Fabricators of truck frames, excavator booms and tank shells weld seams that lie up to three metres from the only free floor space. Today they move the work twice or put the robot on a track. They need a floor-standing six-axis arc welding robot, complete with stand, wire feeder and torch, that reaches such a seam from one place. Loose torch cable snags on clamps and wears out within months, so it must stay close to the arm and follow the torch. The robot works in spatter and grinding dust at 5 to 40 °C. It arrives assembled and is set down by a one-tonne crane.

We are a machine builder with small-batch fitting. Our mills hold bearing fits only on parts up to about one metre long.

| Item | Target or limit |
|---|---|
| Volume | 300 a year |
| Works cost | under €30,000 |
| Payload at the tool face, torch included | 6 kg; 180 N in a hard stop |
| Reach, swing axis to wrist centre | at least 2,800 mm |
| Coverage | full circle, no blind sector |
| Top speed, three arm joints | at least 160°/s |
| Top speed, three wrist joints | at least 360, 360 and 540°/s |
| Repeatability | ±0.2 mm |
| Mass with stand and welding gear | at most 850 kg |
| Stand on the floor | within 800 × 800 mm; four M24 anchors at 660 × 400 mm |
| Robot's mounting face | 450 mm above the floor, level with the positioners |
| Supply | three-phase 200 V |
| Welding current | 350 A at 40% duty |
| Torch (bought) | 50 mm spigot, six M4 on a 66 mm circle, 4 mm pin on the same circle; 24 mm cable |
| Safety | ISO 10218-1; joints hold when power fails |

The designer's answer:

**What three metres of reach costs**

The payload is small; the arm's own weight is the load. I estimate 160 kg of lower arm centred 0.58 m from the shoulder, 40 kg of elbow at 1.15 m, 12 kg of feeder and air set at 1.45 m, 15 kg of forearm at 1.98 m, a 10 kg fork at 2.78 m, 3 kg of wrist at 2.97 m and the 6 kg payload at 3.07 m. That is 241 kg m × 9.81 = 2.4 kN m, of which the payload makes 0.18. Every kilogram near the wrist counts several times over, so iron stops at the elbow and aluminium begins there.

**Dividing the reach**

Two equal links would fold neatly, but even for 2.8 m of reach each would be 1.33 m long, and the upright elbow would stand 2.3 m above the floor. I make the lower arm 1,150 mm and the forearm 1,815 mm, offset 200 mm above the elbow axis. With the shoulder 145 mm ahead of the swing axis, reach is 145 + 1,150 + √(1,815² + 200²) = 3,121 mm. The slim link is then the one that enters the work. The price is a dead zone: the wrist can't come within 1,826 − 1,150 = 676 mm of the shoulder axis.

**Swinging a full circle with the cables inside**

A motor on the swing axis would be simplest, but it would push the harness outside, where a full circle needs a large loop. I put the motor beside the axis and drive a hollow cycloidal reducer through a 22:90 gear pair, 142.6:1 in all. The wires rise through a 60 mm tube and twist over about 450 mm. At 15 mm from the axis, half a turn asks for only √(450² + 47²) − 450 = 2.45 mm of extra length.

A fixed stop would take its own width out of the circle. Instead the turret's lug swings a lever onto one of two pads, 1.5° past each end of ±180°. At the drive's peak the lug presses with 4,900 N m / 0.200 m = 24.5 kN, about 36 mm above the pad's middle. This twists the lever's 25 mm square shank with 0.88 kN m, or 0.88 × 10⁶ / (0.208 × 25³) = 270 MPa, which is elastic in tempered alloy steel. In a runaway the shank yields, and lever and pad are renewed.

**Shoulder and elbow drives**

The shoulder has a 3.7 kW motor and a 141:1 cycloidal reducer: 2,650 N m rated and 7,000 peak, against the 2.4 kN m. The elbow holds about 0.48 kN m and gets 960 rated from a 1.3 kW motor at 145:1. The swing uses the shoulder's motor again, and the three wrist joints share one 100 W type. The cost limit decides this: six axes, three kinds of motor to buy and stock. All have spring brakes and absolute encoders.

The lower arm is a hollow ductile iron casting with 13 mm walls. Aluminium of the same section would bend 170/72 = 2.4 times as far. At over 1.4 m it is too long for our mills to bore pilots in it. So both hub faces are ground to one plane in one clamping, and a 16 mm dowel and a diamond pin place each joint. Friction carries the torque: twelve M16 at about 130 kN, 0.12 × 90 mm, give 17 kN m against 7.

**A forearm that stays still**

The whole forearm could roll, driven from the elbow, or concentric shafts could run to the wrist. The first twists everything fixed along the arm; the second needs over a metre of nested shafts and bearings. I let only the fork roll and put its drive at the tube's front end. Motor and reducer weigh 2 kg, which costs the elbow 2 × 9.81 × 1.4 = 27 N m.

The tube is cast in A356, 100 mm outside and 82 mm inside. The payload's 59 N bends its slim part enough to lower the tool face by 0.2 mm, while 180 N stresses it by only 180 × 1,335 / 53,800 = 4.5 MPa. Stiffness sets the diameter.

**The torch cable through the wrist**

With a solid wrist the cable would loop outside and catch. I make the wrist body a yoke with a ring, so the cable passes between its lugs into a 50 mm bore. The bend and twist motors lie across the root of the fork, each with a toothed belt in one cheek.

- Roll: a 27:45 spur pair and a 50:1 strain-wave unit give 19 N m, 56 peak.
- Bend: an 80:1 strain-wave unit gives 15 N m, 29 peak. The hard stop asks for 180 × 0.1 = 18 N m.
- Twist: a belt, mitre gears and a 17-tooth pinion turn a 77-tooth ring gear round the bore. Its 4 N m holds 6 kg up to 68 mm off axis.

Along the bend axis, the bend unit alone locates the wrist body. The bearing opposite slides in its ring, so the two sides can't strain each other that way. An eccentric sleeve sets the ring gear's mesh, and two shims the mitre pair's.

**Shapes for 300 a year**

That number pays for patterns but not for die-casting tools. Base, turret, lower arm, elbow casing, tube, roll housing and fork are sand cast and machined. The small, detailed wrist body is investment cast. Brackets, panels and the other covers are laser-cut steel, but the fork's two covers are one part, milled from aluminium. Small shafts and rings are turned, and gears hobbed. The stand is welded from plate and its top is machined afterwards, so that weld distortion doesn't tilt the robot. Reducers, motors, bearings, feeder, air set and torch are bought.

**Current, signals and air**

350 A at 40% duty is 350 × √0.4 = 221 A rms. One heavy lead would resist the twist, so twelve 6 mm² wires carry 18.4 A each. Encoder signals run in screened twisted pairs. A separate harness inside the forearm serves the wrist motors and unplugs behind the elbow's rear cover. The torch cable runs outside from the feeder, through a clip on the tube and a clamp on the roll housing. Nothing moves between feeder and clamp, so the cable can be held fast there; without the clip it would hang about 120 mm off the tube.

**Building, lifting and servicing**

The turret, swing reducer and base are joined first and bolted to the stand. Shoulder drive, lower arm, elbow, tube and roll drive follow. The wrist is shimmed and its belts tensioned on a bench before it goes on. Harnesses are plugged before the covers close. The battery board comes out on its own cover, and gauge pins restore the zeros of five axes; the swing has two flats.

The folded robot hangs from an eye bolt on the lower arm and two shackles in a bracket, which comes off before work.

**Check against the brief**

- Payload: not shown yet. The estimated masses take 2.4 of the 2.65 kN m at full stretch, about a tenth to spare, and the cables aren't counted and use part of that margin. The arm must be weighed with its cables and the sum redone; if it comes out above 2.65, the arm must get lighter or the shoulder motor larger. Hard stop: met at the tool face, 18 of 29 N m at the bend axis.
- Reach: met, 3,121 mm. Coverage: met, ±180°.
- Arm speed: the swing meets it with 180°/s. Shoulder and elbow are geared for 178°/s, but **miss** 160°/s when lifting a level arm. Sustained power allows 3,700 × 0.8 / 2,360 = 1.25 rad/s, or 72°/s, at the shoulder and about 120°/s at the elbow. Larger motors would cost mass and money on every robot. Question to the buyer, to be settled before release: are these speeds enough for that lift? If not, the shoulder needs 2,360 × 2.79 / 0.8 = 8,200 W and the elbow about 1,700 W.
- Wrist speed: met with the load at the tool face, 410, 410 and 610°/s.
- Repeatability: to be tested.
- Mass: met, an estimated 753 kg, which the crane can also lift.
- Stand: met, 720 mm square with the given anchors. Mounting face: met, 450 mm.
- Supply: met, all six motors run on three-phase 200 V. Torch fit: met, with a 50 mm bore, six M4 and a 4 mm pin on a 66 mm circle, and a clamp for 24 mm cable. Welding current: to be tested, for the heating of the bundled leads.
- Spatter, dust and 5 to 40 °C: to be tested.
- Torch cable: **missed** so far. It is held at the feeder, the tube, the roll housing and the wrist, but hangs free from the roll housing to the wrist, where it can snag. Before release, guides on the roll housing and fork must keep it close but let it slide, and a spring must draw it back; the slack that roll and bend need, and where it goes, has to be worked out and tested. If it is to run back along the tube, the clamp and the clip must let it slide too. The model still lacks these guides and the spring.
- ISO 10218-1 and holding when power fails: to be tested. All six motors have spring brakes. Swing and shoulder have hard stops; the other four axes rely on monitored limits and brakes. The runaway stop rests on hand sums.
- Volume: suited to 300 a year. Works cost: not costed; bought parts, castings and fitting hours are still to be priced against the €30,000. The shared motors, sand castings and laser-cut sheet serve it.

design.py (build123d, millimetres) builds the pieces and their assembly, and ends with product, the parts list, where each made piece names the folder of its shop programs. Its other words: bodies: what moves as one, the first standing still; joins: how the copies of a body hold; joints: a tree, each at 0 in the pose drawn; stops: copies that meet at the end of a range; couples: gears, screws, belts and cables; followers: pushed along until they touch; cables: drawn only; order: each copy with the way it comes from, and how far; show: about six seconds of the product at work; stands: false if it is held, hung or bolted down; mounted: what a wall, door or bench holds; pushed: stays until it is moved on; yearly: how many are made in a year; spec: the ratings, loads, sizes and flows of such a product; drives: what moves each axis; tools: tool points with their payload; harnesses: wires and cables with their ends, holds and runs, cut to length. Part 1 of 5:

FILE: design.py
"""Long-reach six-axis arc welding robot with a hollow wrist, on its pedestal, with feeder, air set and torch.

Axes from the base out: S (swing), L (lower arm), U (upper arm), R (roll), B (bend), T (twist).
"""
import math
from dataclasses import dataclass, replace
from functools import cache
from types import SimpleNamespace as Sizes

from build123d import *


X, Y, Z = Vector(1, 0, 0), Vector(0, 1, 0), Vector(0, 0, 1)
PITCH = {3: 0.5, 4: 0.7, 5: 0.8, 6: 1.0, 8: 1.25, 10: 1.5, 12: 1.75, 16: 2.0, 20: 2.5}
TAP_DRILL = {3: 2.5, 4: 3.3, 5: 4.2, 6: 5.0, 8: 6.8, 10: 8.5, 12: 10.2, 16: 14.0, 20: 17.5}
CLEARANCE = {3: 3.4, 4: 4.5, 5: 5.5, 6: 6.6, 8: 9.0, 10: 11.0, 12: 13.5, 16: 17.5, 20: 22.0}


@dataclass(frozen=True)
class Holes:
    """Like holes in one face. out: the face's normal; thread: tapped length; recess: (d, depth) of a counterbore; mouth: chamfer."""
    spots: tuple
    out: Vector
    d: float
    depth: float
    thread: float = 0
    recess: tuple = ()
    mouth: float = 0

    def passing(self, thickness, shift=(0, 0, 0), **changes):
        """The clearance holes of the piece that lies on these threads."""
        spots = tuple(Vector(p) + self.out * thickness + Vector(shift) for p in self.spots)
        return replace(Holes(spots, self.out, CLEARANCE[self.d], thickness), **changes)


def tapped(spots, out, d, length, through=0):
    """Threads of that length, drilled on through so much wall, or else four pitches deeper."""
    return Holes(tuple(spots), out, d, through or length + 4 * PITCH[d], length)


def seat(centre, out, d, depth, mouth=0.0):
    return Holes((centre,), out, d, depth, mouth=mouth)


def collar_seat(pin, holes):
    """The counterbore for the diamond pin, which stands in the last of these holes."""
    return seat(holes.spots[-1], holes.out, *pin.recess)


def polar(radius, angle):
    return radius * math.cos(math.radians(angle)), radius * math.sin(math.radians(angle))


def across(centre, axis, offsets):
    """Points in the plane square to a main axis."""
    u, v = (a for a in (X, Y, Z) if abs(a.dot(axis)) < 0.5)
    return tuple(Vector(centre) + u * a + v * b for a, b in offsets)


def circle(centre, axis, pcd, count, start=0.0):
    return across(centre, axis, [polar(pcd / 2, start + 360 * k / count) for k in range(count)])


def grid(centre, axis, a, b):
    return across(centre, axis, sorted({(i * a / 2, j * b / 2) for i in (-1, 1) for j in (-1, 1)}))


def sheet(plane, t, *path):
    """Bent sheet: the line of its middle in that plane, its thickness and its inside radius."""
    return Sizes(plane=plane, t=t, r=1.25 * t, path=path)


PEDESTAL_H = 450
SHOULDER_X, SHOULDER_Z = -145, 540
ARM_L = 1150
TUBE_Z, FOREARM_L = 200, 1815
FLANGE_Z = 100
ARM_RISE, FOREARM_DROP, ROLL, BEND, TWIST = 27, 16.6, 70, 133, 35
DRAFT = 1.5
EDGE_BREAK = 0.4  # cut edges that a hand meets are chamfered or ground so far, and small pieces are tumbled; the solids leave it out
H7, K7, K5, M5 = 0.01, -0.01, 0.006, 0.01  # bearing seats in a housing and on shafts, on the diameter
G7 = 0.03  # a seat in which the outer ring slides home and is bonded
DOWEL_PRESS = -0.02  # the hole that holds an m6 dowel is reamed so far under size
# A round dowel places each pinned joint and a diamond pin clocks it. The diamond's two lands stand across the line between them and are so far under size
# that the holes' distance may stray by d x under / (2 x land) each way: 0.2 at size 16, and 0.1 at sizes 8 and 4
MAIN_PINS = Sizes(d=16, length=32, sunk=20, land=2, under=0.05, collar=19, recess=(20, 2))
TUBE_PINS = Sizes(d=8, length=20, sunk=11, land=1, under=0.025, collar=10.5, recess=(11, 1.5))
TOOL_PIN = Sizes(d=4, length=10, sunk=5.5, land=0.6, under=0.03, collar=5.5, recess=(6, 1))  # the flange's bore places the torch
COLLAR_GAP = 0.2  # a diamond pin is pressed home on its collar, which then lies so far under the joint face and is shut in by the other piece
KEYWAY = {2: 1.0, 3: 1.4, 4: 1.8, 6: 2.8, 10: 3.3}  # DIN 6885: depth in the hub, by the key's width
KEY_PLAY = 0.2  # over the key's back

# ---- Servo motors with brake and absolute encoder: flange face at z = 0, shaft toward +z
MAIN_MOTOR = Sizes(frame=180, corner=230, flange=18, pilot=114.3, pcd=200, screw=12, body=168, waist=178, stator=126, brake=168,
                   encoder=206, encoder_d=76, shaft=35, shaft_l=58, key=10, key_span=(12, 48), tip_screw=8, magnets=96, socket=40, rib=3)
ELBOW_MOTOR = Sizes(frame=130, corner=165, flange=12, pilot=110, pcd=145, screw=8, body=122, waist=129, stator=110, brake=152,
                    encoder=190, encoder_d=76, shaft=22, shaft_l=50, key=6, key_span=(12, 40), tip_screw=6, magnets=66, socket=23, rib=2)
WRIST_MOTOR = Sizes(frame=40, corner=54, flange=5, pilot=30, pcd=46, screw=3, body=38, waist=39.6, stator=58, brake=84,
                    encoder=104, encoder_d=38, shaft=8, shaft_l=22, key=3, key_span=(8, 20), tip_screw=0, magnets=18, socket=0, rib=1)

# ---- Cycloidal reducers: output face at z = 0, motor toward +z
# As on any series robot, the gear maker supplies the five reducers with flanges and lengths to the robot maker's drawing
S_GEAR = Sizes(flange=330, body=284, carrier=240, length=100, ring=(35, 65), pcd=308, screws=12, out_pcd=190, out_screws=9, out_m=16, bore=76, cranks=150)
L_GEAR = Sizes(flange=325, body=270, carrier=230, length=108, ring=(60, 90), pcd=298, screws=16, out_pcd=180, out_screws=12, out_m=16, bore=32, cranks=110)
U_GEAR = Sizes(flange=272, body=222, carrier=186, length=95, ring=(55, 80), pcd=248, screws=12, out_pcd=140, out_screws=10, out_m=12, bore=24, cranks=82)
# Grease is exchanged through each of them: in at a nipple on the output side, between the discs, and out at the top of the motor side, whose plug is taken out
GREASE_WAY, DISC_GAP = 8, 2
FACE_GROOVE = Sizes(w=4, depth=2.4)  # for a 3 mm O-ring in the carrier's face, squeezed by 20%
FACE_RINGS = {"S": 14, "L": 146, "U": 106}  # their bores
L_INPUT = Sizes(hub=55, hub_end=66, stem=30, end=108)
U_INPUT = Sizes(hub=40, hub_end=58, stem=22, end=95)
S_RATIO, L_RATIO, U_RATIO, R_RATIO, B_RATIO = 34.86, 141, 145, 50, 80
# backlash: of the whole mesh, half of it off each gear. S has 0.08 of play at full reach, and T 0.08 at the wire's tip
S_MESH = Sizes(module=2.5, pinion=22, wheel=90, backlash=0.1)
R_MESH = Sizes(module=1, pinion=27, wheel=45, backlash=0.08)
T_MESH = Sizes(module=1, pinion=17, wheel=77, backlash=0.02)  # set by the eccentric sleeve
MITRE = Sizes(module=1.25, teeth=20, backlash=0.02, toe=8.5, back=15, hub=14, shaft=8, key=2)  # set by a shim for each gear
S_CENTRES, R_CENTRES, T_CENTRES = (m.module * (m.pinion + m.wheel) / 2 for m in (S_MESH, R_MESH, T_MESH))
BELT_PITCH, BELT_W, MOTOR_TEETH, B_TEETH, T_TEETH = 3, 6, 18, 19, 72

# ---- Pedestal
FOOT_W, FOOT_T = 720, 20
ANCHORS = Holes(grid((0, 0, FOOT_T), Z, 660, 400), Z, 26, FOOT_T)
TOP_L, TOP_W, TOP_T, TOP_CORNER = 540, 480, 28, 40
WALL_LOW, WALL_HIGH, WALL_T = 596, 444, 10
WALL_H = PEDESTAL_H - FOOT_T - TOP_T
WALL_LEAN = math.degrees(math.atan((WALL_LOW - WALL_HIGH) / 2 / WALL_H))
BASE_SPOTS = grid((0, 0, 0), Z, 400, 330) + grid((0, 0, 0), Z, 230, 330)
TOP_TAPS = tapped(BASE_SPOTS, Z, 20, TOP_T, TOP_T)
TOP_DOWELS = Holes(grid((0, 0, 0), Z, 410, 0), Z, MAIN_PINS.d + DOWEL_PRESS, MAIN_PINS.sunk + 1)  # they locate the robot

# ---- Base: origin on the S axis, in the mounting face
BASE_L, BASE_W, BASE_T, BASE_R, BASE_H = 455, 385, 28, 178, 213
BASE_PARTING, DECK_LOW, DECK_Z = 10, 150, 180
BOX_X, BOX_W, BOX_TOP, BASE_WALL = 372, 258, 195, 14
BOX_MID = (BASE_PARTING + BOX_TOP) / 2
DATUM_X = 2.5 - BASE_L / 2  # the milled front edge is the datum of the set-ups
BASE_BOLTS = TOP_TAPS.passing(BASE_T, recess=(38, 2))
BASE_DOWELS = Holes(TOP_DOWELS.spots, -Z, MAIN_PINS.d, 15)
S_CARRIER_SEAT = seat((0, 0, DECK_Z + 5), Z, S_GEAR.carrier, 5, 0.5)
S_CARRIER_HOLES = Holes(circle((0, 0, DECK_LOW), Z, S_GEAR.out_pcd, S_GEAR.out_screws), -Z, CLEARANCE[16], DECK_Z - DECK_LOW, recess=(28, 2))
S_INLET_WAY, S_INLET_R, S_INLET_Z = X.rotate(Axis.Z, 100), 100, 165  # between two of the carrier's screws
S_GREASE = tapped([S_INLET_WAY * (BASE_R - 2) + Z * S_INLET_Z], S_INLET_WAY, 10, 14, BASE_R - S_INLET_R + 3)
S_GREASE_RISER = seat(S_INLET_WAY * S_INLET_R + Z * DECK_Z, Z, GREASE_WAY, DECK_Z - S_INLET_Z)
PANEL_TAPS = tapped(grid((BOX_X, 0, BOX_MID), X, 228, 110) + grid((BOX_X, 0, BOX_MID), X, 110, 163), X, 5, 12)
BASE_STAY_TAPS = tapped(grid((130, 13, DECK_LOW), Z, 0, 22), -Z, 6, 12)
BOX_ROOF, THICK_ROOF_X = 168, 340  # the roof comes down to the deck's underside beneath the S stop
BASE_EARTH_TAP = tapped([(THICK_ROOF_X, -55, 159)], X, 6, 12)
# S stop, on the box: the turret's lug swings a lever onto one of two pads, 1.5 degrees past each end of the range
# The lever's square shank is the fuse. The drive's peak torque (25 kN on the horn) leaves it elastic; at 2.3 kN m (92 kN) it twists, and with the pad it
# takes up the 2.3 kJ of a runaway at full speed and reach in 50 degrees, while the horn stays behind the lug to 70. Lever and pad are then renewed.
# The pivot bears that moment at half its yield stress, in a socket 1.5 diameters deep; its screw only keeps it in.
STOP = Sizes(l=120, t=25, eye=76, horn=25, height=60, blend=16, pivot=40, swing=19.4, pad=(50, 24, 12), lug=44)
STOP_AT = Vector(312, 0, 186)
STOP_SEAT = seat(STOP_AT, Z, STOP.pivot, 60, 0.5)
STOP_TAP = tapped([STOP_AT - Z * STOP_SEAT.depth], Z, 8, 12, 12)
STOP_BOSS = Sizes(l=68, w=88)
STOP_EYE = seat((0, 0, STOP.t), Z, STOP.pivot, STOP.t, 0.5)
STOP_SCREW_Z = 18
STOP_PIVOT_PROFILE = ((4.5, -STOP_SEAT.depth), (19, -STOP_SEAT.depth), (19.97, 1 - STOP_SEAT.depth), (19.97, 25.3), (30, 25.3), (30, 29.5), (29.5, 30), (7.5, 30),
                      (7.5, STOP_SCREW_Z), (4.5, STOP_SCREW_Z))
PANEL_T, PANEL_W, PANEL_H = 4, 246, 179
# Connector panel, seen from outside
PANEL = Sizes(weld=(24, -46), gas=(60, -52), air=(88, -52), earth=(76, -26), board=(53, 27))
POWER_SOCKET = Sizes(at=(-78, 0), cutout=(35, 109), fixing=(32, 130), slot=14.7)  # heavy-duty housing 24 B, whose frame has six slots
SIGNAL_SOCKET = Sizes(at=(-24, 0), cutout=(35, 82), fixing=(32, 103))  # heavy-duty housing 16 B
SOCKETS = {"Base socket": POWER_SOCKET, "Signal socket": SIGNAL_SOCKET}
BATTERY_COVER = Sizes(w=104, h=82, t=2, opening=(84, 74), fixing=(95, 50))
BOARD = Sizes(w=80, h=70, t=1.6, fixing=(72, 62), standoff=10, cell=17)

# ---- Turret: the base's origin
SKIRT_R, SKIRT_LOW, SKIRT_TOP, CEILING = 176, BASE_H + 4, 352, 335
DISC_R, DISC_Y, FACE_Y = 168, 40, 90
CARRIER_Y = FACE_Y + L_GEAR.ring[1]
S_MOTOR_ANGLE, S_MOTOR_Z, TOWER_W, L_MOTOR_TURN = -61, 468, 180, 27
S_MOTOR_AT = Vector(*polar(S_CENTRES, S_MOTOR_ANGLE), S_MOTOR_Z)
L_MOTOR_AT = Vector(SHOULDER_X, 0, SHOULDER_Z)
S_FACE_Z = DECK_Z + S_GEAR.ring[1]
S_SKIRT_BORE = seat((0, 0, SKIRT_LOW), -Z, S_GEAR.flange + 4, S_FACE_Z - SKIRT_LOW)
S_CASE_SEAT = seat((0, 0, S_FACE_Z), -Z, S_GEAR.body, 38, 1)
S_CASE_TAPS = tapped(circle((0, 0, S_FACE_Z), Z, S_GEAR.pcd, S_GEAR.screws, 15), -Z, 12, 23)
CENTRE_BEARING_SEAT = seat((0, 0, CEILING), -Z, 110 + G7, 13, 0.5)  # 6817, on whose outer ring the pinion's load stands still
CENTRE_SEAL_SEAT = seat((0, 0, CEILING + 13), -Z, 98, 12, 1)  # shaft seal 70 x 98
CENTRE_HOLE = seat((0, 0, CEILING + 25), -Z, 76, 14)
S_MOTOR_SEAT = seat(S_MOTOR_AT, Z, MAIN_MOTOR.pilot, 3.5, 0.5)
S_SEAL_SEAT = seat(S_MOTOR_AT - Z * S_MOTOR_SEAT.depth, Z, 85, 10, 1)  # shaft seal 65 x 85, pushed home by the motor's pilot
S_BEARING_SEAT = seat(S_MOTOR_AT - Z * 13.5, Z, 78, 113, 1)  # 6812, whose outer ring is free to slide
S_MOTOR_TAPS = tapped(circle(S_MOTOR_AT, Z, MAIN_MOTOR.pcd, 4, 45), Z, 12, 20)
L_MOTOR_SEAT = seat(L_MOTOR_AT, -Y, MAIN_MOTOR.pilot, 5, 0.5)
L_SEAL_SEAT = seat(L_MOTOR_AT + Y * 5, -Y, 72, 15, 1)  # shaft seal 55 x 72
L_SHAFT_HOLE = seat(L_MOTOR_AT + Y * 20, -Y, 62, 16)
L_MOTOR_TAPS = tapped(circle(L_MOTOR_AT, Y, MAIN_MOTOR.pcd, 4, 45 + L_MOTOR_TURN), -Y, 12, 20)
L_CASE_SEAT = seat(L_MOTOR_AT + Y * FACE_Y, Y, L_GEAR.body, 21, 1)
L_CASE_TAPS = tapped(circle(L_MOTOR_AT + Y * FACE_Y, Y, L_GEAR.pcd, L_GEAR.screws, 180 / L_GEAR.screws), Y, 12, 24, FACE_Y - DISC_Y + 1)
# L stops: a flat of the arm's dog meets a buffer that lies against a cast shoulder, 1.7 degrees past each end of the range
DOG_R, DOG_ANGLE, DOG_Y, DOG_W = 233, 13, 138, 52
BUFFER = Sizes(l=64, w=44, t=36, plate=6, fixing=40)
BUFFER_BACK_Y = DOG_Y + BUFFER.w - 1  # top of the shoulders
BUFFER_SEATS = [Plane(L_MOTOR_AT + Y * (DOG_Y + BUFFER.w / 2) + radial * DOG_R, x_dir=radial, z_dir=radial.cross(Y) * s).offset(-DOG_W / 2 - BUFFER.t)
                for radial, s in ((X.rotate(Axis.Y, 1.7 - DOG_ANGLE), 1), (X.rotate(Axis.Y, -226.7 - DOG_ANGLE), -1))]
BUFFER_TAPS = [tapped([p.from_local_coords((s * BUFFER.fixing / 2, 0)) for s in (-1, 1)], p.z_dir, 6, 12) for p in BUFFER_SEATS]
WEB_TOP = 562
AXIS_CLIP_TAP = tapped([(27.5, 18, 546)], -Y, 6, 12)  # holds the harness on the S axis
L_LEAD_TAP = tapped([(22, S_MOTOR_AT.Y - TOWER_W / 2, 434)], -Y, 6, 12)
PAD_Y, GUARD_X, OUTRIGGER_Y = -218, 164, 182
PAD_XS, PAD_Z = (-145, 108), 293
PAD_TAPS = tapped([p for x in PAD_XS for p in grid((x, PAD_Y, PAD_Z), Y, 0, 40)], -Y, 10, 20)
GUARD_TAPS = tapped(grid((GUARD_X, -80, 400), X, 0, 60), X, 6, 12)
OUTRIGGER_AT = Vector(-45, OUTRIGGER_Y, 288)
OUTRIGGER_TAPS = tapped(grid(OUTRIGGER_AT, Y, 36, 0), Y, 8, 14)
WEB_Y, SKIRT_FLAT = FACE_Y - 4, Sizes(x=SKIRT_R - 3.5, z=300)  # at zero of S the flat is flush with one on the base's rim
L_VENT = tapped([(-190, DISC_Y, 662)], -Y, 10, 13, 30)
S_VENT = tapped([(S_MOTOR_AT.X, S_MOTOR_AT.Y - TOWER_W / 2, 436)], -Y, 10, 13, 60)
# Zero of L, U, R, B and T: a gauge pin passes through a reamed hole in one link into a reamed hole in the next
L_ZERO_R, L_ZERO_ANGLE, U_ZERO_R, ELBOW_LUG_ANGLES = 186, 21, 152, (-103, -80)
TURRET_ZERO = Holes(across(L_MOTOR_AT + Y * (DISC_Y + 26), Y, [polar(L_ZERO_R, 90 + L_ZERO_ANGLE)]), Y, 8, 26)

# ---- Lower arm: origin on the L axis, in the robot's middle plane; x toward the elbow
ARM_IN, ARM_MID, ARM_OUT, ARM_OUT_ELBOW = CARRIER_Y + 10, 248, 318, 296
ARM_HALF, SHOULDER_R, ELBOW_R, ARM_WALL = 107, 160, 128, 13
ARM_STEP, ARM_STEP_XS = 4, (548, 582)  # the inner face steps toward the middle plane on its way to the elbow
ARM_HOLE_SPOTS, ARM_HOLE_D = (Vector(317, ARM_IN, 0), Vector(861, ARM_IN - ARM_STEP, 0)), 78
HUB_FLOOR = CARRIER_Y + 34
# Each hub has a ground face, a dowel and a diamond pin, since no boring mill here is long enough for pilots
ARM_DOWELS = Holes([p for x, g in ((0, L_GEAR), (ARM_L, U_GEAR)) for p in circle((x, CARRIER_Y, 0), Y, g.out_pcd, 2, 180 / g.out_screws)], -Y, MAIN_PINS.d, 15)
ARM_BOLTS = [Holes(circle((x, HUB_FLOOR, 0), Y, g.out_pcd, g.out_screws), Y, CLEARANCE[g.out_m], HUB_FLOOR - CARRIER_Y, recess=(g.out_m + 10, 4))
             for x, g in ((0, L_GEAR), (ARM_L, U_GEAR))]
ARM_JACKS = tapped([p for x in (0, ARM_L) for p in grid((x, HUB_FLOOR, 0), Y, 50, 50)], Y, 8, 29, 29)  # to press the arm off its carriers, plugged in use
ARM_GREASE = tapped([(x, HUB_FLOOR, 0) for x in (0, ARM_L)], Y, 10, 13, ARM_JACKS.depth)
ARM_DATUM_X = 2 - SHOULDER_R
HATCH = Sizes(x=600, y=ARM_OUT, l=400, w=112, t=2, window=(340, 62), slot_at=(-65, 0), slot=(200, 52), gate=30)
HATCH_TAPS = tapped(grid((HATCH.x, HATCH.y, 0), Y, 300, 92) + grid((HATCH.x, HATCH.y, 0), Y, 0, 92), Y, 5, 10)
ARM_CLIP_TAPS = tapped([(310, ARM_OUT + 4, 26)], Y, 6, 11)
ARM_EDGE_TAPS = tapped([(950, ARM_MID, -ARM_HALF - 8)], -Z, 6, 11)
ARM_EARTH_TAP = tapped([(372, ARM_OUT, -48)], Y, 6, 11)  # left bare of paint
# Folded as drawn, the robot hangs on three slings from a hook 2 m above its base: 54% on this eye, and 23% on a shackle in each gusset of the
# transport bracket. Its centre of gravity lies 105 inside their triangle, and 85 with the pedestal on.
EYE_TAP = tapped([(362, ARM_OUT + 4, 52)], Y, 16, 28, 28)
EYE_BOSS = 42
ARM_ZEROS = Holes(across(Y * (ARM_IN - 8), Y, [polar(L_ZERO_R, L_ZERO_ANGLE)])
                  + across((ARM_L, ARM_IN - 8, 0), Y, [polar(U_ZERO_R, ELBOW_LUG_ANGLES[1] - 90)]), -Y, 8, 14)
ARM_EXIT_X, ARM_EXIT = 840, (130, 52)

# ---- Elbow casing: origin on the U axis, in the middle plane; the forearm points to -x
CASING_REAR, CASING_FRONT, CASING_WALL, NOSE_R = 150, -300, 10, 98
LOBE_R, LOBES, LOBE_BLENDS = 62, ((0, 238), (-49, 134), (49, 134)), (70, -560, 70)
CASING_NECK = ((-125, 0), (-160, 0.13), (-200, 0.48), (-240, 0.8), (-268, 0.88))  # x, and how far the lobes have run together
ELBOW_DISC_R, ELBOW_DISC_Y, ELBOW_FACE_Y = 140, 55, CARRIER_Y - U_GEAR.ring[1]
U_MOTOR_AT = Vector(0, 20, 0)
U_MOTOR_SEAT = seat(U_MOTOR_AT, -Y, ELBOW_MOTOR.pilot, 5, 0.5)
U_SEAL_SEAT = seat(U_MOTOR_AT + Y * 5, -Y, 55, 13, 1)  # shaft seal 40 x 55
U_SHAFT_HOLE = seat(U_MOTOR_AT + Y * 34, Y, 46, 17)
U_MOTOR_TAPS = tapped(circle(U_MOTOR_AT, Y, ELBOW_MOTOR.pcd, 4, 45), -Y, 8, 20)
U_CASE_SEAT = seat((0, ELBOW_FACE_Y, 0), Y, U_GEAR.body, 18, 1)
U_CASE_SPOTS = circle((0, ELBOW_FACE_Y, 0), Y, U_GEAR.pcd, U_GEAR.screws, 45)
U_BLIND_TAPS = tapped(U_CASE_SPOTS[:4], Y, 12, 28)
U_OPEN_TAPS = tapped(U_CASE_SPOTS[4:], Y, 12, 28, ELBOW_FACE_Y - ELBOW_DISC_Y)
ELBOW_LUG_HOLES = Holes(across(Y * (ELBOW_DISC_Y + 22), Y, [polar(U_ZERO_R, a) for a in ELBOW_LUG_ANGLES]), Y, 8, 22)
U_DRAIN = tapped([(8, ELBOW_DISC_Y, -96)], -Y, 10, 13, 28)
U_VENT = replace(U_DRAIN, spots=((-92, ELBOW_DISC_Y, 28),))  # uppermost with the forearm raised
NOSE_AT = Vector(CASING_FRONT, 0, TUBE_Z)
NOSE_TAPS = tapped(grid(NOSE_AT, X, 44, 168) + grid(NOSE_AT, X, 168, 44), -X, 10, 23)
NOSE_DOWELS = Holes(circle(NOSE_AT, X, 172, 2, 45), -X, TUBE_PINS.d + DOWEL_PRESS, 14)
REAR_TAPS = tapped(across((CASING_REAR, 0, 0), X, [(s * y, z) for y, z in ((30, 277), (66, 190), (98, 146), (62, 86)) for s in (-1, 1)]), X, 5, 12)
REAR_COVER_T, REAR_SEAM, GROMMET_AT, GROMMET_D = 6, 0.4, (20, 170), 32
FEEDER_PAD_TAPS = tapped(grid((-245, -106, 225), Y, 60, 30), -Y, 8, 16)
AIR_PAD_TAPS = tapped(grid((-95, -74, 236), Y, 70, 0), -Y, 6, 14)
DRESS_TAPS = tapped([(70, -122, 112)], -Y, 6, 12)
FOREARM_CLIP_HOLE = seat((0, 68, 238), Y, CLEARANCE[6], 22)

# ---- Forearm tube: origin in its rear face, on its axis
TUBE_L, TUBE_D, TUBE_BORE, TUBE_FLANGE, TUBE_NOSE_D, TUBE_CHAMFER = 925, 100, 82, 20, 146, 1.5
TUBE_OUTLINE = ((0, NOSE_R - TUBE_CHAMFER), (-TUBE_CHAMFER, NOSE_R), (-TUBE_FLANGE - 1.5, NOSE_R), (-TUBE_FLANGE - 3.5, 73), (-115, 72), (-165, 53),
                (-280, TUBE_D / 2), (-860, TUBE_D / 2), (-885, 56), (-912, TUBE_NOSE_D / 2), (-TUBE_L, TUBE_NOSE_D / 2))
TUBE_REAR_HOLES = NOSE_TAPS.passing(TUBE_FLANGE, -NOSE_AT)
TUBE_REAR_DOWELS = Holes(tuple(p - NOSE_AT for p in NOSE_DOWELS.spots), X, TUBE_PINS.d, 12)
TUBE_FRONT_PCD, TUBE_FRONT_T = 126, 14
TUBE_FRONT_HOLES = Holes(circle((TUBE_FRONT_T - TUBE_L, 0, 0), X, TUBE_FRONT_PCD, 4), X, CLEARANCE[10], TUBE_FRONT_T)
TUBE_SEAT_Z, TUBE_NOTCH = 74, Sizes(z=54.5, l=46, w=28, r=5.5)  # where the heads of the flange screws bear
TUBE_FRONT_DOWELS = Holes(circle((-TUBE_L, 0, 0), X, TUBE_FRONT_PCD, 2, 45), -X, TUBE_PINS.d, 12)
TUBE_PAD_XS = (-363, -756)
TUBE_PAD_TAPS = tapped([(x, -54, z) for x in TUBE_PAD_XS for z in (0, 26)], -Y, 6, 6)

# ---- Roll drive: origin in the fork's rear face, z toward the elbow, y up, the torch cable's side is -x
FORK_L = 368
ROLL_L = FOREARM_L + CASING_FRONT - TUBE_L - FORK_L
ROLL_UNIT = Sizes(out_d=70, out=17, ring_d=90, ring=37.5, face=50, pilot=54, shaft=30, key=4, bore=21, end=71, out_pcd=58, pcd=81)
ADAPTER_PROFILE = ((13, -3), (39.5, -3), (39.98, -2.5), (39.98, 0), (70.5, 0), (71, 0.5), (71, 8.5), (70.5, 9), (52.5, 9), (52.5, 19), (51.5, 20),
                   (35.5, 20), (35, 19.5), (35, ROLL_UNIT.out), (12, ROLL_UNIT.out), (12, -2))
ADAPTER_HOLES = Holes(circle((0, 0, -3), Z, ROLL_UNIT.out_pcd, 8), -Z, 4.5, 20, recess=(8, 12))
FORK_SCREW_OFFSETS = [polar(65, a + k) for a in (90, 270) for k in (-15, 0, 15)]
ADAPTER_TAPS = tapped(across((0, 0, 0), Z, FORK_SCREW_OFFSETS), -Z, 5, 9, 9)
GEARCASE_END, GEARCASE_PILOT = 76, 122
R_MOTOR_AT = Vector(0, -R_CENTRES, GEARCASE_END + 3)
GEARCASE_PROFILE = ((0, ROLL_UNIT.face), (61, ROLL_UNIT.face), (61, 19), (62.5, 19), (62.5, 12), (63.5, 11), (72, 11), (73, 12), (73, 24), (66, 68),
                    (66, GEARCASE_END), (60.98, GEARCASE_END), (60.98, 78.5), (60.5, R_MOTOR_AT.Z), (0, R_MOTOR_AT.Z))
GEARCASE_ROOMS = [seat((0, y, ROLL_UNIT.face), -Z, d, 22) for y, d in ((0, ROLL_UNIT.pilot), (-R_CENTRES, 32))]
GEARCASE_PORTS = [seat((0, y, R_MOTOR_AT.Z), Z, d, 8) for y, d in ((0, 24), (-R_CENTRES, WRIST_MOTOR.pilot))]
SLEEVE_SEAL_SEAT = seat((0, 0, R_MOTOR_AT.Z), Z, 28, 5, 0.5)  # shaft seal 20 x 28
R_GREASE, R_VENT = (tapped([(*polar(68, a), 66)], Vector(*polar(1, a), 0), 8, 12, depth) for a, depth in ((15, 43), (270, 18)))
R_ZERO = polar(67, 97.5)
GEARCASE_ZERO, ADAPTER_ZERO = seat((*R_ZERO, 11), -Z, 4, 8), seat((*R_ZERO, 0), -Z, 4.5, 9)
GEARCASE_TAPS = tapped(circle((0, 0, ROLL_UNIT.face), Z, ROLL_UNIT.pcd, 6), -Z, 4, 10)
R_MOTOR_TAPS = tapped(circle(R_MOTOR_AT, Z, WRIST_MOTOR.pcd, 4, 45), Z, 3, 8.5)
HOUSING_SEAT = seat((0, 0, GEARCASE_END), -Z, GEARCASE_PILOT, 3.2, 0.5)
HOUSING_TAPS = tapped(grid((0, 0, GEARCASE_END + HOUSING_SEAT.depth), Z, 92, 54), -Z, 8, 23)
GEARCASE_HOLES = Holes(tuple(Vector(p.X, p.Y, R_MOTOR_AT.Z) for p in HOUSING_TAPS.spots), Z, 9, R_MOTOR_AT.Z - ROLL_UNIT.face)
HOUSING_REAR_TAPS = tapped(circle((0, 0, ROLL_L), Z, TUBE_FRONT_PCD, 4), Z, 10, 18.5)
HOUSING_DOWELS = Holes(circle((0, 0, ROLL_L), Z, TUBE_FRONT_PCD, 2, 45), Z, TUBE_PINS.d + DOWEL_PRESS, 14)
HOUSING_ROWS = ((GEARCASE_END, 134, 62), (100, 132, 50), (172, 134, 46), (188, 150, 56), (208, 150, 58), (ROLL_L, 148, 68))  # z, width, corner
WINDOW = Sizes(x=-71, z=128, l=98, w=62, t=6, opening=(62, 32))
WINDOW_TAPS = tapped(grid((WINDOW.x, 0, WINDOW.z), X, 46, 82), -X, 5, 15, 18)
ROLL_CLIP_TAP = tapped([(67, -6, 162)], X, 6, 16, 16)

# ---- Fork: origin at the wrist centre, x toward the elbow, y along the B axis
FORK_TIP_R, FORK_HALF, CHEEK_IN, CHEEK_FLOOR, CHEEK_OUT, LEDGE_Y = 49, 57, 65, 70, 78, 57
FORK_COLLAR_D, FORK_COLLAR_T, FORK_SLOT_X, FORK_EDGE = 146, 12, 197, 3
FORK_ROOT_X = FORK_L - FORK_COLLAR_T
B_MOTOR_X, T_MOTOR_X = 237, 295
COVER_T, COVER_SKIN = 8, 2.5
CHEEK_BORE, CHEEK_PCD = 63, 72
CHEEK_SEATS = [seat((0, s * CHEEK_FLOOR, 0), Y * s, CHEEK_BORE, 8, 0.5) for s in (1, -1)]
CHEEK_TAPS = [tapped(circle((0, s * CHEEK_FLOOR, 0), Y, CHEEK_PCD, 6), Y * s, 3, 6, 6) for s in (1, -1)]
COVER_SPOTS = [(x, s * z) for x, z in ((62, 44), (186, 49), (332, 50.5)) for s in (1, -1)]
COVER_TAPS = [tapped(across((0, s * CHEEK_OUT, 0), Y, COVER_SPOTS), Y * s, 3, 7) for s in (1, -1)]
MOTOR_PLATE = Sizes(w=50, l=86, t=3, fixing=(28, 76), slot=3)
LEDGE_TAPS = [tapped(grid((x, s * LEDGE_Y, 0), Y, *MOTOR_PLATE.fixing), Y * s, 4, 9, 9) for s, x in ((1, B_MOTOR_X), (-1, T_MOTOR_X))]
FORK_SEAT = seat((FORK_L, 0, 0), X, 80, 5.3, 0.5)  # its floor keeps the roll sleeve in
FORK_PORT = seat((FORK_L - FORK_SEAT.depth, 0, 0), X, 30, 19)
FORK_HOLES = Holes(across((FORK_L, 0, 0), X, FORK_SCREW_OFFSETS), X, 5.5, FORK_COLLAR_T)
FORK_ZERO = seat((FORK_L, *R_ZERO), X, 4, FORK_COLLAR_T)
CHEEK_BOSS_TAPS = tapped(grid((170, 0, FORK_HALF), Z, 0, 134), Z, 6, 9)  # for a user's cable holder
FORK_FACE_TAP = tapped([(204, 68, FORK_HALF)], Z, 5, 5)
B_ZERO_R = 45.5
CHEEK_ZERO = seat((-B_ZERO_R, CHEEK_OUT, 0), Y, 3, 15)
PULLEY_Y, PULLEY_W, PULLEY_SCREW = 74.5, 8, 5  # the key passes over the cheek's rim to the T pulley's set screw
# The B pulley's teeth are unbroken: a screw in the shaft's end and a sunk washer clamp it against the shaft's shoulder
END_WASHER = Sizes(bore=3.7, d=11, t=0.8)
B_PULLEY_RECESS = seat((0, 0, PULLEY_W), Z, 11.5, 2.4)
B_SHAFT_END = PULLEY_Y + PULLEY_W - B_PULLEY_RECESS.depth - 0.3
B_SHAFT_TAP = tapped([(0, 0, B_SHAFT_END)], Z, 3, 8)

# ---- Wrist body: origin at the wrist centre, y along the B axis, z along the T axis
LUG_R, LUG_IN, LUG_OUT = 42, 24, 63
RING_D, RING_LOW, RING_TOP, HOLLOW = 104, 52, 86, 50
BEND_UNIT = Sizes(flange_d=80, flange=4, out_d=60, out=46, out_pcd=50, shaft=8, shoulder=12, key=3)
BEND_SEAT = seat((0, LUG_OUT, 0), Y, BEND_UNIT.out_d, LUG_OUT - BEND_UNIT.out, 0.5)
BEND_OFFSETS = [polar(BEND_UNIT.out_pcd / 2, a) for a in (0, 36, 144, 180, 216, 324)]
BEND_HOLES = Holes(across((0, BEND_UNIT.out, 0), Y, BEND_OFFSETS), Y, 4.5, BEND_UNIT.out - LUG_IN)
DRIVER_HOLES = Holes(across((0, -LUG_OUT, 0), Y, BEND_OFFSETS), -Y, 8, LUG_OUT - LUG_IN)
WRIST_ZERO = seat((0, LUG_OUT, B_ZERO_R), Y, 3, 6)
TRUNNION_SEAT = seat((0, -LUG_OUT, 0), -Y, 30, 9, 0.3)
TRUNNION_OFFSETS = [polar(22, a) for a in (18, 162, 198, 342)]
TRUNNION_TAPS = tapped(across((0, -LUG_OUT, 0), Y, TRUNNION_OFFSETS), -Y, 3, 8)
# The T pinion runs in an eccentric sleeve. Two set screws on its flat rock it and lock it: 15 degrees move the pinion 0.05 into mesh
ECCENTRIC = Sizes(d=28, play=0.02, throw=0.2, span=(MITRE.back, 60), flat=11.5, flat_span=(34, 40), screws=12, shim=0.2)
ECCENTRIC_AT = Vector(ECCENTRIC.throw, -T_CENTRES, 0)
# The T drive's bearings are C3 and tight on the shaft only, which takes 0.007 at most of their clearance of 0.008 to 0.023.
# Their outer rings slide in from both ends to a rib, and the inner rings stand so much further apart than the rib is long.
END_PLAY = 0.03
PINION_SHOULDER = ECCENTRIC.span[1] - 0.5
SPACER_Z = (MITRE.back + 6, PINION_SHOULDER - 6)  # between the two 6900
ECCENTRIC_PROFILE = ((11.3, MITRE.back), (13.3, MITRE.back), (14.24, 16), (14.24, 59), (13.3, ECCENTRIC.span[1]), (11.3, ECCENTRIC.span[1]), (11 + H7 / 2, 59.7),
                     (11 + H7 / 2, SPACER_Z[1] - END_PLAY), (10, SPACER_Z[1] - END_PLAY), (10, SPACER_Z[0]), (11 + H7 / 2, SPACER_Z[0]), (11 + H7 / 2, 15.3))
ECCENTRIC_SPOT = seat((28, -T_CENTRES, sum(ECCENTRIC.flat_span) / 2), -X, 18, 6)
ECCENTRIC_TAPS = tapped(grid(ECCENTRIC_SPOT.spots[0], X, ECCENTRIC.screws, 0), X, 4, 17, 17)
PINION_BORE = seat(ECCENTRIC_AT - Z * LUG_R, -Z, ECCENTRIC.d, LUG_R + ECCENTRIC.span[1] + ECCENTRIC.shim)
PINION_ROOM = seat((0, -T_CENTRES, -LUG_R), -Z, 20, LUG_R + 76.8)
FLANGE_BEARING_SEAT = seat((0, 0, RING_TOP), Z, 86 + K7, 8, 0.5)  # crossed roller ring 70 x 86 x 8
RING_GEAR_ROOM = seat((0, 0, RING_TOP - 8), Z, 81, 13)
RING_SEAL_SEAT = seat((0, 0, RING_TOP - 21), Z, 63, 5, 0.5)  # shaft seal 55 x 63
RING_BORE = seat((0, 0, RING_TOP - 26), Z, HOLLOW, RING_TOP - 25.5 - RING_LOW)
RETAINER_TAPS = tapped(circle((0, 0, RING_TOP), Z, 95, 6), Z, 3, 7)
SWIVEL_TAP = tapped([(RING_D / 2, 0, 56)], X, 4, 28, 28)
T_GREASE = tapped([(RING_D / 2, 0, 70.5)], X, 8, 13, 13)  # the grease goes on through the sleeve's open bearings to the mitre gears
T_VENT = replace(tapped([(38, -T_CENTRES, -25.5)], X, 8, 25, 25), recess=(10, 10))
RETAINER_GAP = 0.3  # the retainer stands clear of the body, so its land clamps the crossed roller bearing's outer ring
RETAINER_PROFILE = ((40.5, 0), (42.5, 0), (43, RETAINER_GAP), (51.5, RETAINER_GAP), (52, RETAINER_GAP + 0.5), (52, 5), (49, 8), (41, 8), (40.5, 7.5))
RETAINER_HOLES = RETAINER_TAPS.passing(8, (0, 0, -RING_TOP), recess=(6, 4))
T_ZERO_WAY = X.rotate(Axis.Z, 15)
RETAINER_ZERO, FLANGE_ZERO = seat(T_ZERO_WAY * 52 + Z * 3, T_ZERO_WAY, 3, 13), seat(T_ZERO_WAY * 38 + Z * (RING_TOP + 3), T_ZERO_WAY, 3, 5)
FLANGE_PROFILE = ((25.5, 80.2), (34.5, 80.2), (35 + K5 / 2, 80.7), (35 + K5 / 2, RING_TOP), (38, RING_TOP), (38, FLANGE_Z - 0.5), (37.5, FLANGE_Z),
                  (25.5, FLANGE_Z), (HOLLOW / 2, FLANGE_Z - 0.5), (HOLLOW / 2, 80.7))
FLANGE_GEAR_TAPS = tapped(circle((0, 0, 80.2), Z, 62, 6), -Z, 3, 7)
TOOL_TAPS = tapped(circle((0, 0, FLANGE_Z), Z, 66, 6, 30), Z, 4, 8)
TOOL_DOWEL = seat((33, 0, FLANGE_Z), Z, TOOL_PIN.d + DOWEL_PRESS, TOOL_PIN.sunk + 1)  # clocks the torch; on the bolt circle at +x, as ISO 9409-1 places it
RING_GEAR_Z, RING_GEAR_PILOT = (66, 76), 69.96
RING_GEAR_TIP = T_MESH.module * (T_MESH.wheel / 2 + 1)
RING_GEAR_PROFILE = ((25.5, 60.5), (27, 60.5), (27.5, 62), (27.5, RING_GEAR_Z[0]), (RING_GEAR_TIP, RING_GEAR_Z[0]), (RING_GEAR_TIP, RING_GEAR_Z[1]),
                     (37, RING_GEAR_Z[1]), (37, 78), (RING_GEAR_PILOT / 2, 78), (RING_GEAR_PILOT / 2, 79.6), (34.6, 80), (HOLLOW / 2, 80), (HOLLOW / 2, 61))
RING_GEAR_HOLES = FLANGE_GEAR_TAPS.passing(14.2, recess=(6, 3.5))
PINION_Z = (65, 76)
PINION_TIP = T_MESH.module * (T_MESH.pinion / 2 + 1)
MITRE_SEAT = MITRE.shaft + 0.02
T_PINION_PROFILE = ((0, MITRE.toe), (3.7, MITRE.toe), (MITRE_SEAT / 2, 8.8), (MITRE_SEAT / 2, MITRE.back), (4.7, MITRE.back), (5 + M5 / 2, 15.3),
                    (5 + M5 / 2, PINION_SHOULDER), (6.5, PINION_SHOULDER), (6.5, PINION_Z[0]), (PINION_TIP, PINION_Z[0]), (PINION_TIP, PINION_Z[1]), (0, PINION_Z[1]))
SPACER_PROFILE = ((5.1, SPACER_Z[0]), (6.5, SPACER_Z[0]), (6.5, SPACER_Z[1]), (5.1, SPACER_Z[1]))
# Cross shaft, trunnion and cheek ring: z runs outward along the B axis, from the wrist centre
CROSS_TOE, CROSS_BACK, CROSS_END = T_CENTRES + MITRE.toe, T_CENTRES + MITRE.back, PULLEY_Y + PULLEY_W
TRUNNION_RIB, TRUNNION_END = (67, 71), 76  # the rib between the two 6801 holds the gear room's seal; the 6806 on the outside starts level with it
CROSS_SHOULDER = TRUNNION_END + END_PLAY
T_PULLEY = Sizes(shaft=10, key=3, recess=(14.5, 28), recess_depth=2)  # it reaches over the trunnion's nose
CROSS_SHAFT_PROFILE = ((0, CROSS_TOE), (3.7, CROSS_TOE), (MITRE_SEAT / 2, 55.8), (MITRE_SEAT / 2, CROSS_BACK), (5.7, CROSS_BACK), (6 + K5 / 2, 62.3),
                       (6 + K5 / 2, 75.2), (5.5, CROSS_SHOULDER), (4.99, CROSS_SHOULDER), (4.99, 82.2), (4.7, CROSS_END), (0, CROSS_END))
KEY_L = {2: 6, 3: 6}
KEY_SEATS = {"T pinion": [(MITRE, MITRE.toe, 1)], "Cross shaft": [(MITRE, CROSS_TOE, 1), (T_PULLEY, CROSS_END, -1)]}  # hub, the shaft's end, the way in from it
MITRE_SHIM = Sizes(d=54, bore=30.4, t=0.3)
TRUNNION_FACE = LUG_OUT + MITRE_SHIM.t
TRUNNION_PROFILE = ((10.8, 61), (14.7, 61), (14.99, 61.3), (14.99, TRUNNION_FACE), (MITRE_SHIM.d / 2, TRUNNION_FACE), (MITRE_SHIM.d / 2, 66.3), (16.5, 66.3),
                    (16.5, TRUNNION_RIB[0]), (15 + K5 / 2, TRUNNION_RIB[0]), (15 + K5 / 2, 73.5), (14.5, 74), (13, 74), (13, TRUNNION_END),
                    (10.8, TRUNNION_END), (10.5 + H7 / 2, 75.7), (10.5 + H7 / 2, TRUNNION_RIB[1]), (9.5, TRUNNION_RIB[1]), (9.5, 67.4), (9.7, TRUNNION_RIB[0]),
                    (10.5 + H7 / 2, TRUNNION_RIB[0]), (10.5 + H7 / 2, 61.3))
TRUNNION_HOLES = Holes(across((0, 0, 66.3), Z, TRUNNION_OFFSETS), Z, 3.4, 3, mouth=1.7)
# The 6806's outer ring slides in the cheek ring, so the B reducer alone locates the wrist body
CHEEK_RING_PROFILE = ((21.3, 67), (31, 67), (31.48, 67.5), (31.48, CHEEK_FLOOR), (40.5, CHEEK_FLOOR), (40.5, 73), (21.3, 73), (21, 72.7), (21, 67.3))
CHEEK_RING_HOLES = Holes(circle((0, 0, 73), Z, CHEEK_PCD, 6), Z, 3.4, 3, mouth=1.7)

# ---- Turned drive parts
CABLE_TUBE_PROFILE = ((32, -5), (55.5, -5), (56, -4.5), (56, 0), (37.97, 0), (37.97, 12), (35, 15), (35, 189), (34, 192), (31.5, 192), (30, 190.5), (30, -3))
CABLE_TUBE_GROOVE = Sizes(d=72.8, span=(5, 7.65))  # O-ring 72 x 2, squeezed by 20%
CABLE_TUBE_TAPS = tapped(circle((0, 0, 0), Z, 96, 4, 45), -Z, 5, 10)
S_PINION_Z = (146, 173)
S_PINION_TIP = S_MESH.module * (S_MESH.pinion / 2 + 1) - 0.1  # the bearing passes over the teeth
S_JOURNAL_Z, S_NECK_D = (114, 124), 44
S_NECKS = ((66, 106), (S_JOURNAL_Z[1], S_PINION_Z[0]))
S_PINION_PROFILE = ((18, 5), (31, 5), (32.5, 9), (32.5, S_JOURNAL_Z[0]), (30 + K5 / 2, S_JOURNAL_Z[0]), (30 + K5 / 2, S_JOURNAL_Z[1] - 0.5),
                    (S_PINION_TIP, S_JOURNAL_Z[1]), (S_PINION_TIP, 172), (S_PINION_TIP - 1, S_PINION_Z[1]), (7.5, S_PINION_Z[1]), (7.5, L_INPUT.end),
                    (4.5, L_INPUT.end), (4.5, MAIN_MOTOR.shaft_l), (MAIN_MOTOR.shaft / 2, MAIN_MOTOR.shaft_l), (MAIN_MOTOR.shaft / 2, 5.5))
S_CHIP_ROOM = Sizes(d=44, span=(50, MAIN_MOTOR.shaft_l))  # the keyway's tool and the grinding wheel run out into it
ROLL_SLEEVE_PROFILE = ((9.5, -5), (17.5, -5), (18, -4.5), (18, -3), (12.02, -3), (12.02, 15), (11.5, 16), (10, 16), (10, 78.5), (9.4, 80.5), (9, 80.5),
                       (8.5, 80), (8.5, -4))
R_GEARS = Sizes(face=8, length=14, screw=11, start=57, pinion_hub=18, wheel_hub=40)

# ---- Transport bracket and what it carries: the base's origin
BRACKET_X, BRACKET_LOW, BRACKET_TOP, BRACKET_OUT, BRACKET_T = (-166, 388), 218, 332, -345, 8
BRACKET = sheet(Plane.YZ, BRACKET_T, (PAD_Y - BRACKET_T / 2, BRACKET_TOP), (PAD_Y - BRACKET_T / 2, BRACKET_LOW + BRACKET_T / 2), (BRACKET_OUT, BRACKET_LOW + BRACKET_T / 2))
BRACKET_EYES = ((0, 308), (358, 272), (-112, 272))
BRACKET_HOLE = seat((PAD_XS[1], -328, BRACKET_LOW), -Z, 14, BRACKET_T)
GUSSET_T = 10
GUSSET_XS = (BRACKET_X[0] + 2, BRACKET_X[1] - 2 - GUSSET_T)
RAIL_X, RAIL_W, RAIL_T = (-275, 480), 40, 12
RAIL_Y = PAD_Y - BRACKET_T - 14
CANISTER_AT = Vector(-60, -312, BRACKET_LOW + BRACKET_T)
CANISTER_HOLE = seat(CANISTER_AT - Z * BRACKET_T, -Z, CLEARANCE[8], BRACKET_T, 4.5)  # the screw's head passes over the S stop
GUARD = sheet(Plane.XY, 3, (GUARD_X + 1.5, -100), (GUARD_X + 1.5, -29.5), (238, -29.5))
GUARD_Z = (350, 508)
GUARD_CLIP_HOLE = seat((186, -28, 476), Y, CLEARANCE[6], GUARD.t)
OUTRIGGER = sheet(Plane.YZ, 6, (OUTRIGGER_Y + 3, 272), (OUTRIGGER_Y + 3, 322), (335, 322))
OUTRIGGER_CLIP_TAP = tapped([(-62, 315, 325)], Z, 6, OUTRIGGER.t, OUTRIGGER.t)
BASE_STAY = sheet(Plane.YZ, 4, (34, DECK_LOW - 2), (-20, DECK_LOW - 2), (-20, 30))
STAY_CLIP_TAP = tapped([(130, -18, 70)], Y, 6, BASE_STAY.t, BASE_STAY.t)

# ---- Welding outfit: the casing's origin
SHELF_Z, SHELF_X, SHELF_OUT, SHELF_LOW = 181, (-419, -197), -225, 49
SHELF = sheet(Plane.YZ, 6, (-109, 254), (-109, SHELF_Z - 3), (SHELF_OUT + 3, SHELF_Z - 3), (SHELF_OUT + 3, SHELF_LOW + 3), (-163, SHELF_LOW + 3))
FEEDER_AT = Vector(-300, -171, SHELF_Z)
FEEDER_TAPS = tapped(grid(FEEDER_AT + Vector(0, -22, 0), Z, 160, 20), Z, 6, SHELF.t, SHELF.t)
GAS_VALVE_AT = Vector(-273, -186, SHELF_LOW)
GAS_VALVE_TAPS = tapped(grid(GAS_VALVE_AT, Z, 66, 0), -Z, 5, SHELF.t, SHELF.t)
SHELF_CLIP_TAP = tapped([(-208, SHELF_OUT, 128)], -Y, 6, SHELF.t, SHELF.t)
WIRE_Y, WIRE_Z = -12, 62
AIR_PLATE = Sizes(y=-74, t=4, outline=((-160, 220), (-35, 220), (-35, 345), (14, 345), (14, 383), (-160, 383)))
AIR_VALVE_AT, AIR_SWITCH_AT, REGULATOR_AT = (Vector(x, AIR_PLATE.y - AIR_PLATE.t, z) for x, z in ((-128, 302), (-58, 296), (-8, 364)))

AIR_TAPS = [tapped(grid(at, Y, 22, 0), -Y, 4, AIR_PLATE.t, AIR_PLATE.t) for at in (AIR_VALVE_AT, AIR_SWITCH_AT, REGULATOR_AT)]
TORCH_CABLE_D = 24
SUPPORT = Sizes(fixing=44, foot=5, out=48, up=34)


# ---- Features that many pieces share

def level(z):
    return Plane.XY.offset(z)


def side(y):
    """Sketches are drawn in x and z; the normal points to -y."""
    return Plane.XZ.offset(-y)


def end(x):
    return Plane.YZ.offset(x)


def rod(start, way, d, length, d_end=None, mode=Mode.ADD):
    """A cylinder or cone that runs from start along way."""
    foot = (Align.CENTER, Align.CENTER, Align.MIN)
    with Locations(Plane(start, z_dir=way)):
        if d_end is None:
            Cylinder(d / 2, length, align=foot, mode=mode)
        else:
            Cone(d / 2, d_end / 2, length, align=foot, mode=mode)


def block(xs, ys, zs, mode=Mode.ADD):
    with Locations((sum(xs) / 2, sum(ys) / 2, sum(zs) / 2)):
        Box(abs(xs[1] - xs[0]), abs(ys[1] - ys[0]), abs(zs[1] - zs[0]), mode=mode)


def outline(points, radius=0.0):
    with BuildSketch() as sketch:
        with BuildLine():
            Polyline(*points, close=True)
        make_face()
        if radius:
            fillet(sketch.vertices(), radius)
    face = sketch.sketch.face()
    return face if face.normal_at().Z > 0 else -face


def hexagon(flats):
    return outline([polar(flats / math.sqrt(3), 60 * k) for k in range(6)])


def oblong(at, w, h, radius, turn=0.0):
    with BuildSketch() as sketch:
        with Locations(at):
            RectangleRounded(w, h, radius, rotation=turn)
    return sketch.sketch


def pad(top, out, w, h, radius, height, taper=3.0, mode=Mode.ADD):
    """A boss with its top face at top, which widens toward its root."""
    plane = Plane(top, x_dir=Y if abs(out.X) > 0.5 else X, z_dir=out)
    grow = height * math.tan(math.radians(taper))
    loft([plane * oblong((0, 0), w, h, radius), plane.offset(-height) * oblong((0, 0), w + 2 * grow, h + 2 * grow, radius + grow)], ruled=True, mode=mode)


def blend(radius):
    """Rounds the corner that the last feature made with the casting."""
    fillet(edges(Select.NEW), radius)


def round_rim(centre, r, radius, angles):
    """Rounds the edge of a disc's face that looks along -y, between two angles from x toward z."""
    with BuildSketch() as corner:
        with Locations((r - radius, radius - 0.3)):
            Rectangle(2 * radius, 2 * radius, align=(Align.MIN, Align.MAX))
            Circle(radius, mode=Mode.SUBTRACT)
    axis = Axis(centre, -Y)
    revolve((Pos(centre) * corner.sketch.face()).rotate(axis, angles[0]), axis, angles[1] - angles[0], mode=Mode.SUBTRACT)


def turn(profile, mode=Mode.ADD):
    """Revolves (radius, z) points about z."""
    revolve(Plane.XZ * outline(profile), Axis.Z, mode=mode)


def drill(*patterns):
    tools = []
    for h in patterns:
        r, core = h.d / 2, TAP_DRILL[h.d] / 2 if h.thread else h.d / 2
        wall = [(h.recess[0] / 2, 0), (h.recess[0] / 2, -h.recess[1]), (r, -h.recess[1])] if h.recess else [(r + h.mouth, 0), (r, -h.mouth)]
        wall += [(r, -h.thread), (core, -h.thread)] if 0 < h.thread < h.depth else []
        wall += [(wall[-1][0], -h.depth), (0, -h.depth)]
        with BuildPart() as tool:
            turn([(0, 0), *dict.fromkeys(wall)])
        tools += [Plane(p, z_dir=h.out) * tool.part for p in h.spots]
    add(tools, mode=Mode.SUBTRACT)


def fold(strip, start, stop):
    """Bent sheet, from start to stop along its bends."""
    with BuildSketch() as section:
        with BuildLine():
            FilletPolyline(*strip.path, radius=strip.r + strip.t / 2)
        trace(line_width=strip.t)
    extrude(strip.plane.offset(start) * section.sketch, stop - start, dir=strip.plane.z_dir)


def half_tooth(module, teeth, backlash, radius):
    """Half the angle that a 20 degree involute tooth takes at that radius, in degrees."""
    pitch, pressure = module * teeth / 2, math.radians(20)
    roll = math.acos(min(pitch * math.cos(pressure) / radius, 1))
    return math.degrees((math.pi * module - backlash) / (4 * pitch) + math.tan(pressure) - pressure - math.tan(roll) + roll)


def cut_teeth(mesh, teeth, span):
    """Cuts the gaps of a spur gear; a tooth stands on +x."""
    root, tip = mesh.module * (teeth / 2 - 1.25), mesh.module * (teeth / 2 + 1.25)
    low = max(root, mesh.module * teeth / 2 * math.cos(math.radians(20)))
    radii = (root, low, (low + tip) / 2, tip)
    halves = [half_tooth(mesh.module, teeth, mesh.backlash, r) for r in radii]
    flanks = [[polar(r, a) for r, a in zip(radii, halves)], [polar(r, 360 / teeth - a) for r, a in zip(radii, halves)]]
    with BuildSketch(level(span[0])) as gap:
        with BuildLine():
            for flank in flanks:
                ThreePointArc(*flank[1:])
            Polyline(*dict.fromkeys([flanks[0][1], flanks[0][0], flanks[1][0], flanks[1][1]]))
            Line(flanks[0][3], flanks[1][3])
        make_face()
    extrude([gap.sketch.face().rotate(Axis.Z, 360 * k / teeth) for k in range(teeth)], span[1] - span[0], dir=Z, mode=Mode.SUBTRACT)


def keyway_top(hub):
    return hub.shaft / 2 + KEYWAY[hub.key]


def key_top(hub):
    return keyway_top(hub) - KEY_PLAY


def cut_keyway(hub, span):
    """Keys and keyways lie toward +x."""
    block((0, keyway_top(hub)), (-hub.key / 2, hub.key / 2), span, Mode.SUBTRACT)


def add_key(hub, span):
    """The key that a bought shaft comes with."""
    block((hub.shaft / 2 - 1.5, key_top(hub)), (0.01 - hub.key / 2, hub.key / 2 - 0.01), span)


def key_plane(hub, tip, inward):
    """The floor of a key's seat, from the shaft's end inward."""
    return Plane((key_top(hub) - hub.key, 0, tip), x_dir=Z * inward, z_dir=X)


def key_seat(hub, tip, inward):
    with BuildSketch(key_plane(hub, tip, inward)) as slot:
        SlotOverall(2 * KEY_L[hub.key], hub.key)
    return slot.sketch.face()


def cut_key_seats(piece):
    extrude([key_seat(*row) for row in KEY_SEATS[piece]], 5, dir=X, mode=Mode.SUBTRACT)


def set_screw_taps(hub, bore, z, angles=(0,)):
    """M3 threads through a hub."""
    return [tapped([(*polar(hub / 2, a), z)], Vector(*polar(1, a), 0), 3, (hub - bore) / 2 + 1, (hub - bore) / 2 + 1) for a in angles]


# ---- Castings: the skin as the pattern gives it, the room that its core leaves, and the machined piece

@cache
def base_skin():
    with BuildPart() as skin:
        with BuildSketch(level(BASE_PARTING)) as foot:
            Rectangle(BASE_L, BASE_W)
            fillet(foot.vertices(), 26)
        extrude(foot.sketch, BASE_T - BASE_PARTING, taper=DRAFT)
        fillet(skin.edges().group_by(Axis.Z)[-1], 3)
        extrude(foot.sketch, -BASE_PARTING, taper=DRAFT)
        turn([(0, BASE_PARTING), (BASE_R + 3, BASE_PARTING), (BASE_R + 3, BASE_T), (BASE_R, BASE_T + 4), (BASE_R - 3.5, BASE_H), (167, BASE_H),
              (165, DECK_Z + 8), (162, DECK_Z + 5), (0, DECK_Z + 5)])
        with BuildPart() as box:
            extrude(level(BASE_PARTING) * oblong((BOX_X / 2 + 10, 0), BOX_X + 20, BOX_W, 12), BOX_TOP - BASE_PARTING, taper=1.1)
            fillet(box.edges().group_by(Axis.Z)[-1], 6)
            rod((0, 0, 0), Z, 340, BASE_H, mode=Mode.SUBTRACT)
            block((BOX_X, BOX_X + 30), (-BOX_W, BOX_W), (0, BASE_H), Mode.SUBTRACT)
        for angle in (147, 213):  # buttresses toward the front bolts
            loft([level(z) * oblong(polar(r, angle), 36, w, 8, angle) for z, r, w in ((BASE_PARTING, 190, 62), (DECK_Z - 8, 174, 50))], ruled=True)
        for s in (1, -1):  # shoulders of the S stop
            pad((222, s * 78, BASE_H), Z, 80, 68, 6, BASE_H - BOX_TOP + 2)
    return skin.part


@cache
def base_room():
    """Open below and toward the connector panel."""
    with BuildPart() as room:
        rod((0, 0, -10), Z, 2 * (BASE_R - BASE_WALL - 4), DECK_LOW + 10)
        fillet(room.edges().group_by(Axis.Z)[-1], 6)
        rod((0, 0, 0), Z, 124, DECK_Z + 10)
        height = BOX_TOP - BASE_PARTING
        extrude(end(60) * oblong((0, 82), 224, 116, 12), 150)
        extrude(end(190) * oblong((0, (23 + BOX_ROOF) / 2), 226, BOX_ROOF - 23, 12), BOX_X - 190 - 22)
        extrude(end(BOX_X - 28) * oblong((0, BOX_MID), 208, height - 42, 12), 38)
        block((190, THICK_ROOF_X), (-BOX_W / 2, BOX_W / 2), (DECK_LOW, BOX_TOP), Mode.SUBTRACT)
        boss_z = STOP_TAP.spots[0].Z - STOP_TAP.depth
        pad((THICK_ROOF_X + 2 - STOP_BOSS.l / 2, 0, boss_z), -Z, STOP_BOSS.l, STOP_BOSS.w, 28, BOX_TOP - boss_z, 2, Mode.SUBTRACT)
    return room.part


def stop_pocket():
    """The lever's room. Its flanks back the pads, and its front is the base's zeroing flat."""
    half, front = STOP.horn / 2 + STOP.pad[2], SKIRT_FLAT.x - STOP_AT.X
    x, y = polar(half, 90 - STOP.swing)
    wide = y + (x - front) * math.tan(math.radians(STOP.swing))
    with BuildSketch(Plane(STOP_AT)) as pocket:
        add(outline([(x, y), (front, wide), (front, -wide), (x, -y)], 11))
        Circle(STOP.eye / 2 + 4)
    return pocket.sketch.face()


def make_base():
    with BuildPart() as base:
        add(base_skin())
        add(base_room(), mode=Mode.SUBTRACT)
        split(bisect_by=end(DATUM_X))
        extrude(stop_pocket(), BASE_H - STOP_AT.Z, dir=Z, mode=Mode.SUBTRACT)
        drill(BASE_BOLTS, BASE_DOWELS, S_CARRIER_SEAT, S_CARRIER_HOLES, PANEL_TAPS, BASE_STAY_TAPS, BASE_EARTH_TAP, STOP_SEAT, STOP_TAP, S_GREASE, S_GREASE_RISER)
    return base.part


def shoulder_outline():
    """The shoulder disc with the web that carries it."""
    with BuildSketch() as web:
        with Locations((SHOULDER_X, SHOULDER_Z)):
            Circle(DISC_R)
        add(outline([(-276, 445), (-230, 352), (-240, 318), (-234, 292), (-234, 262), (-200, 252), (135, 252), (135, WEB_TOP), (-100, WEB_TOP)], 9))
    return web.sketch


def shoulder_pocket():
    with BuildPart() as pocket:
        extrude(side(-95) * outline([(-232, 405), (-207, 352), (-72, 358), (-72, 405)], 12), -127, taper=2)
    return pocket.part
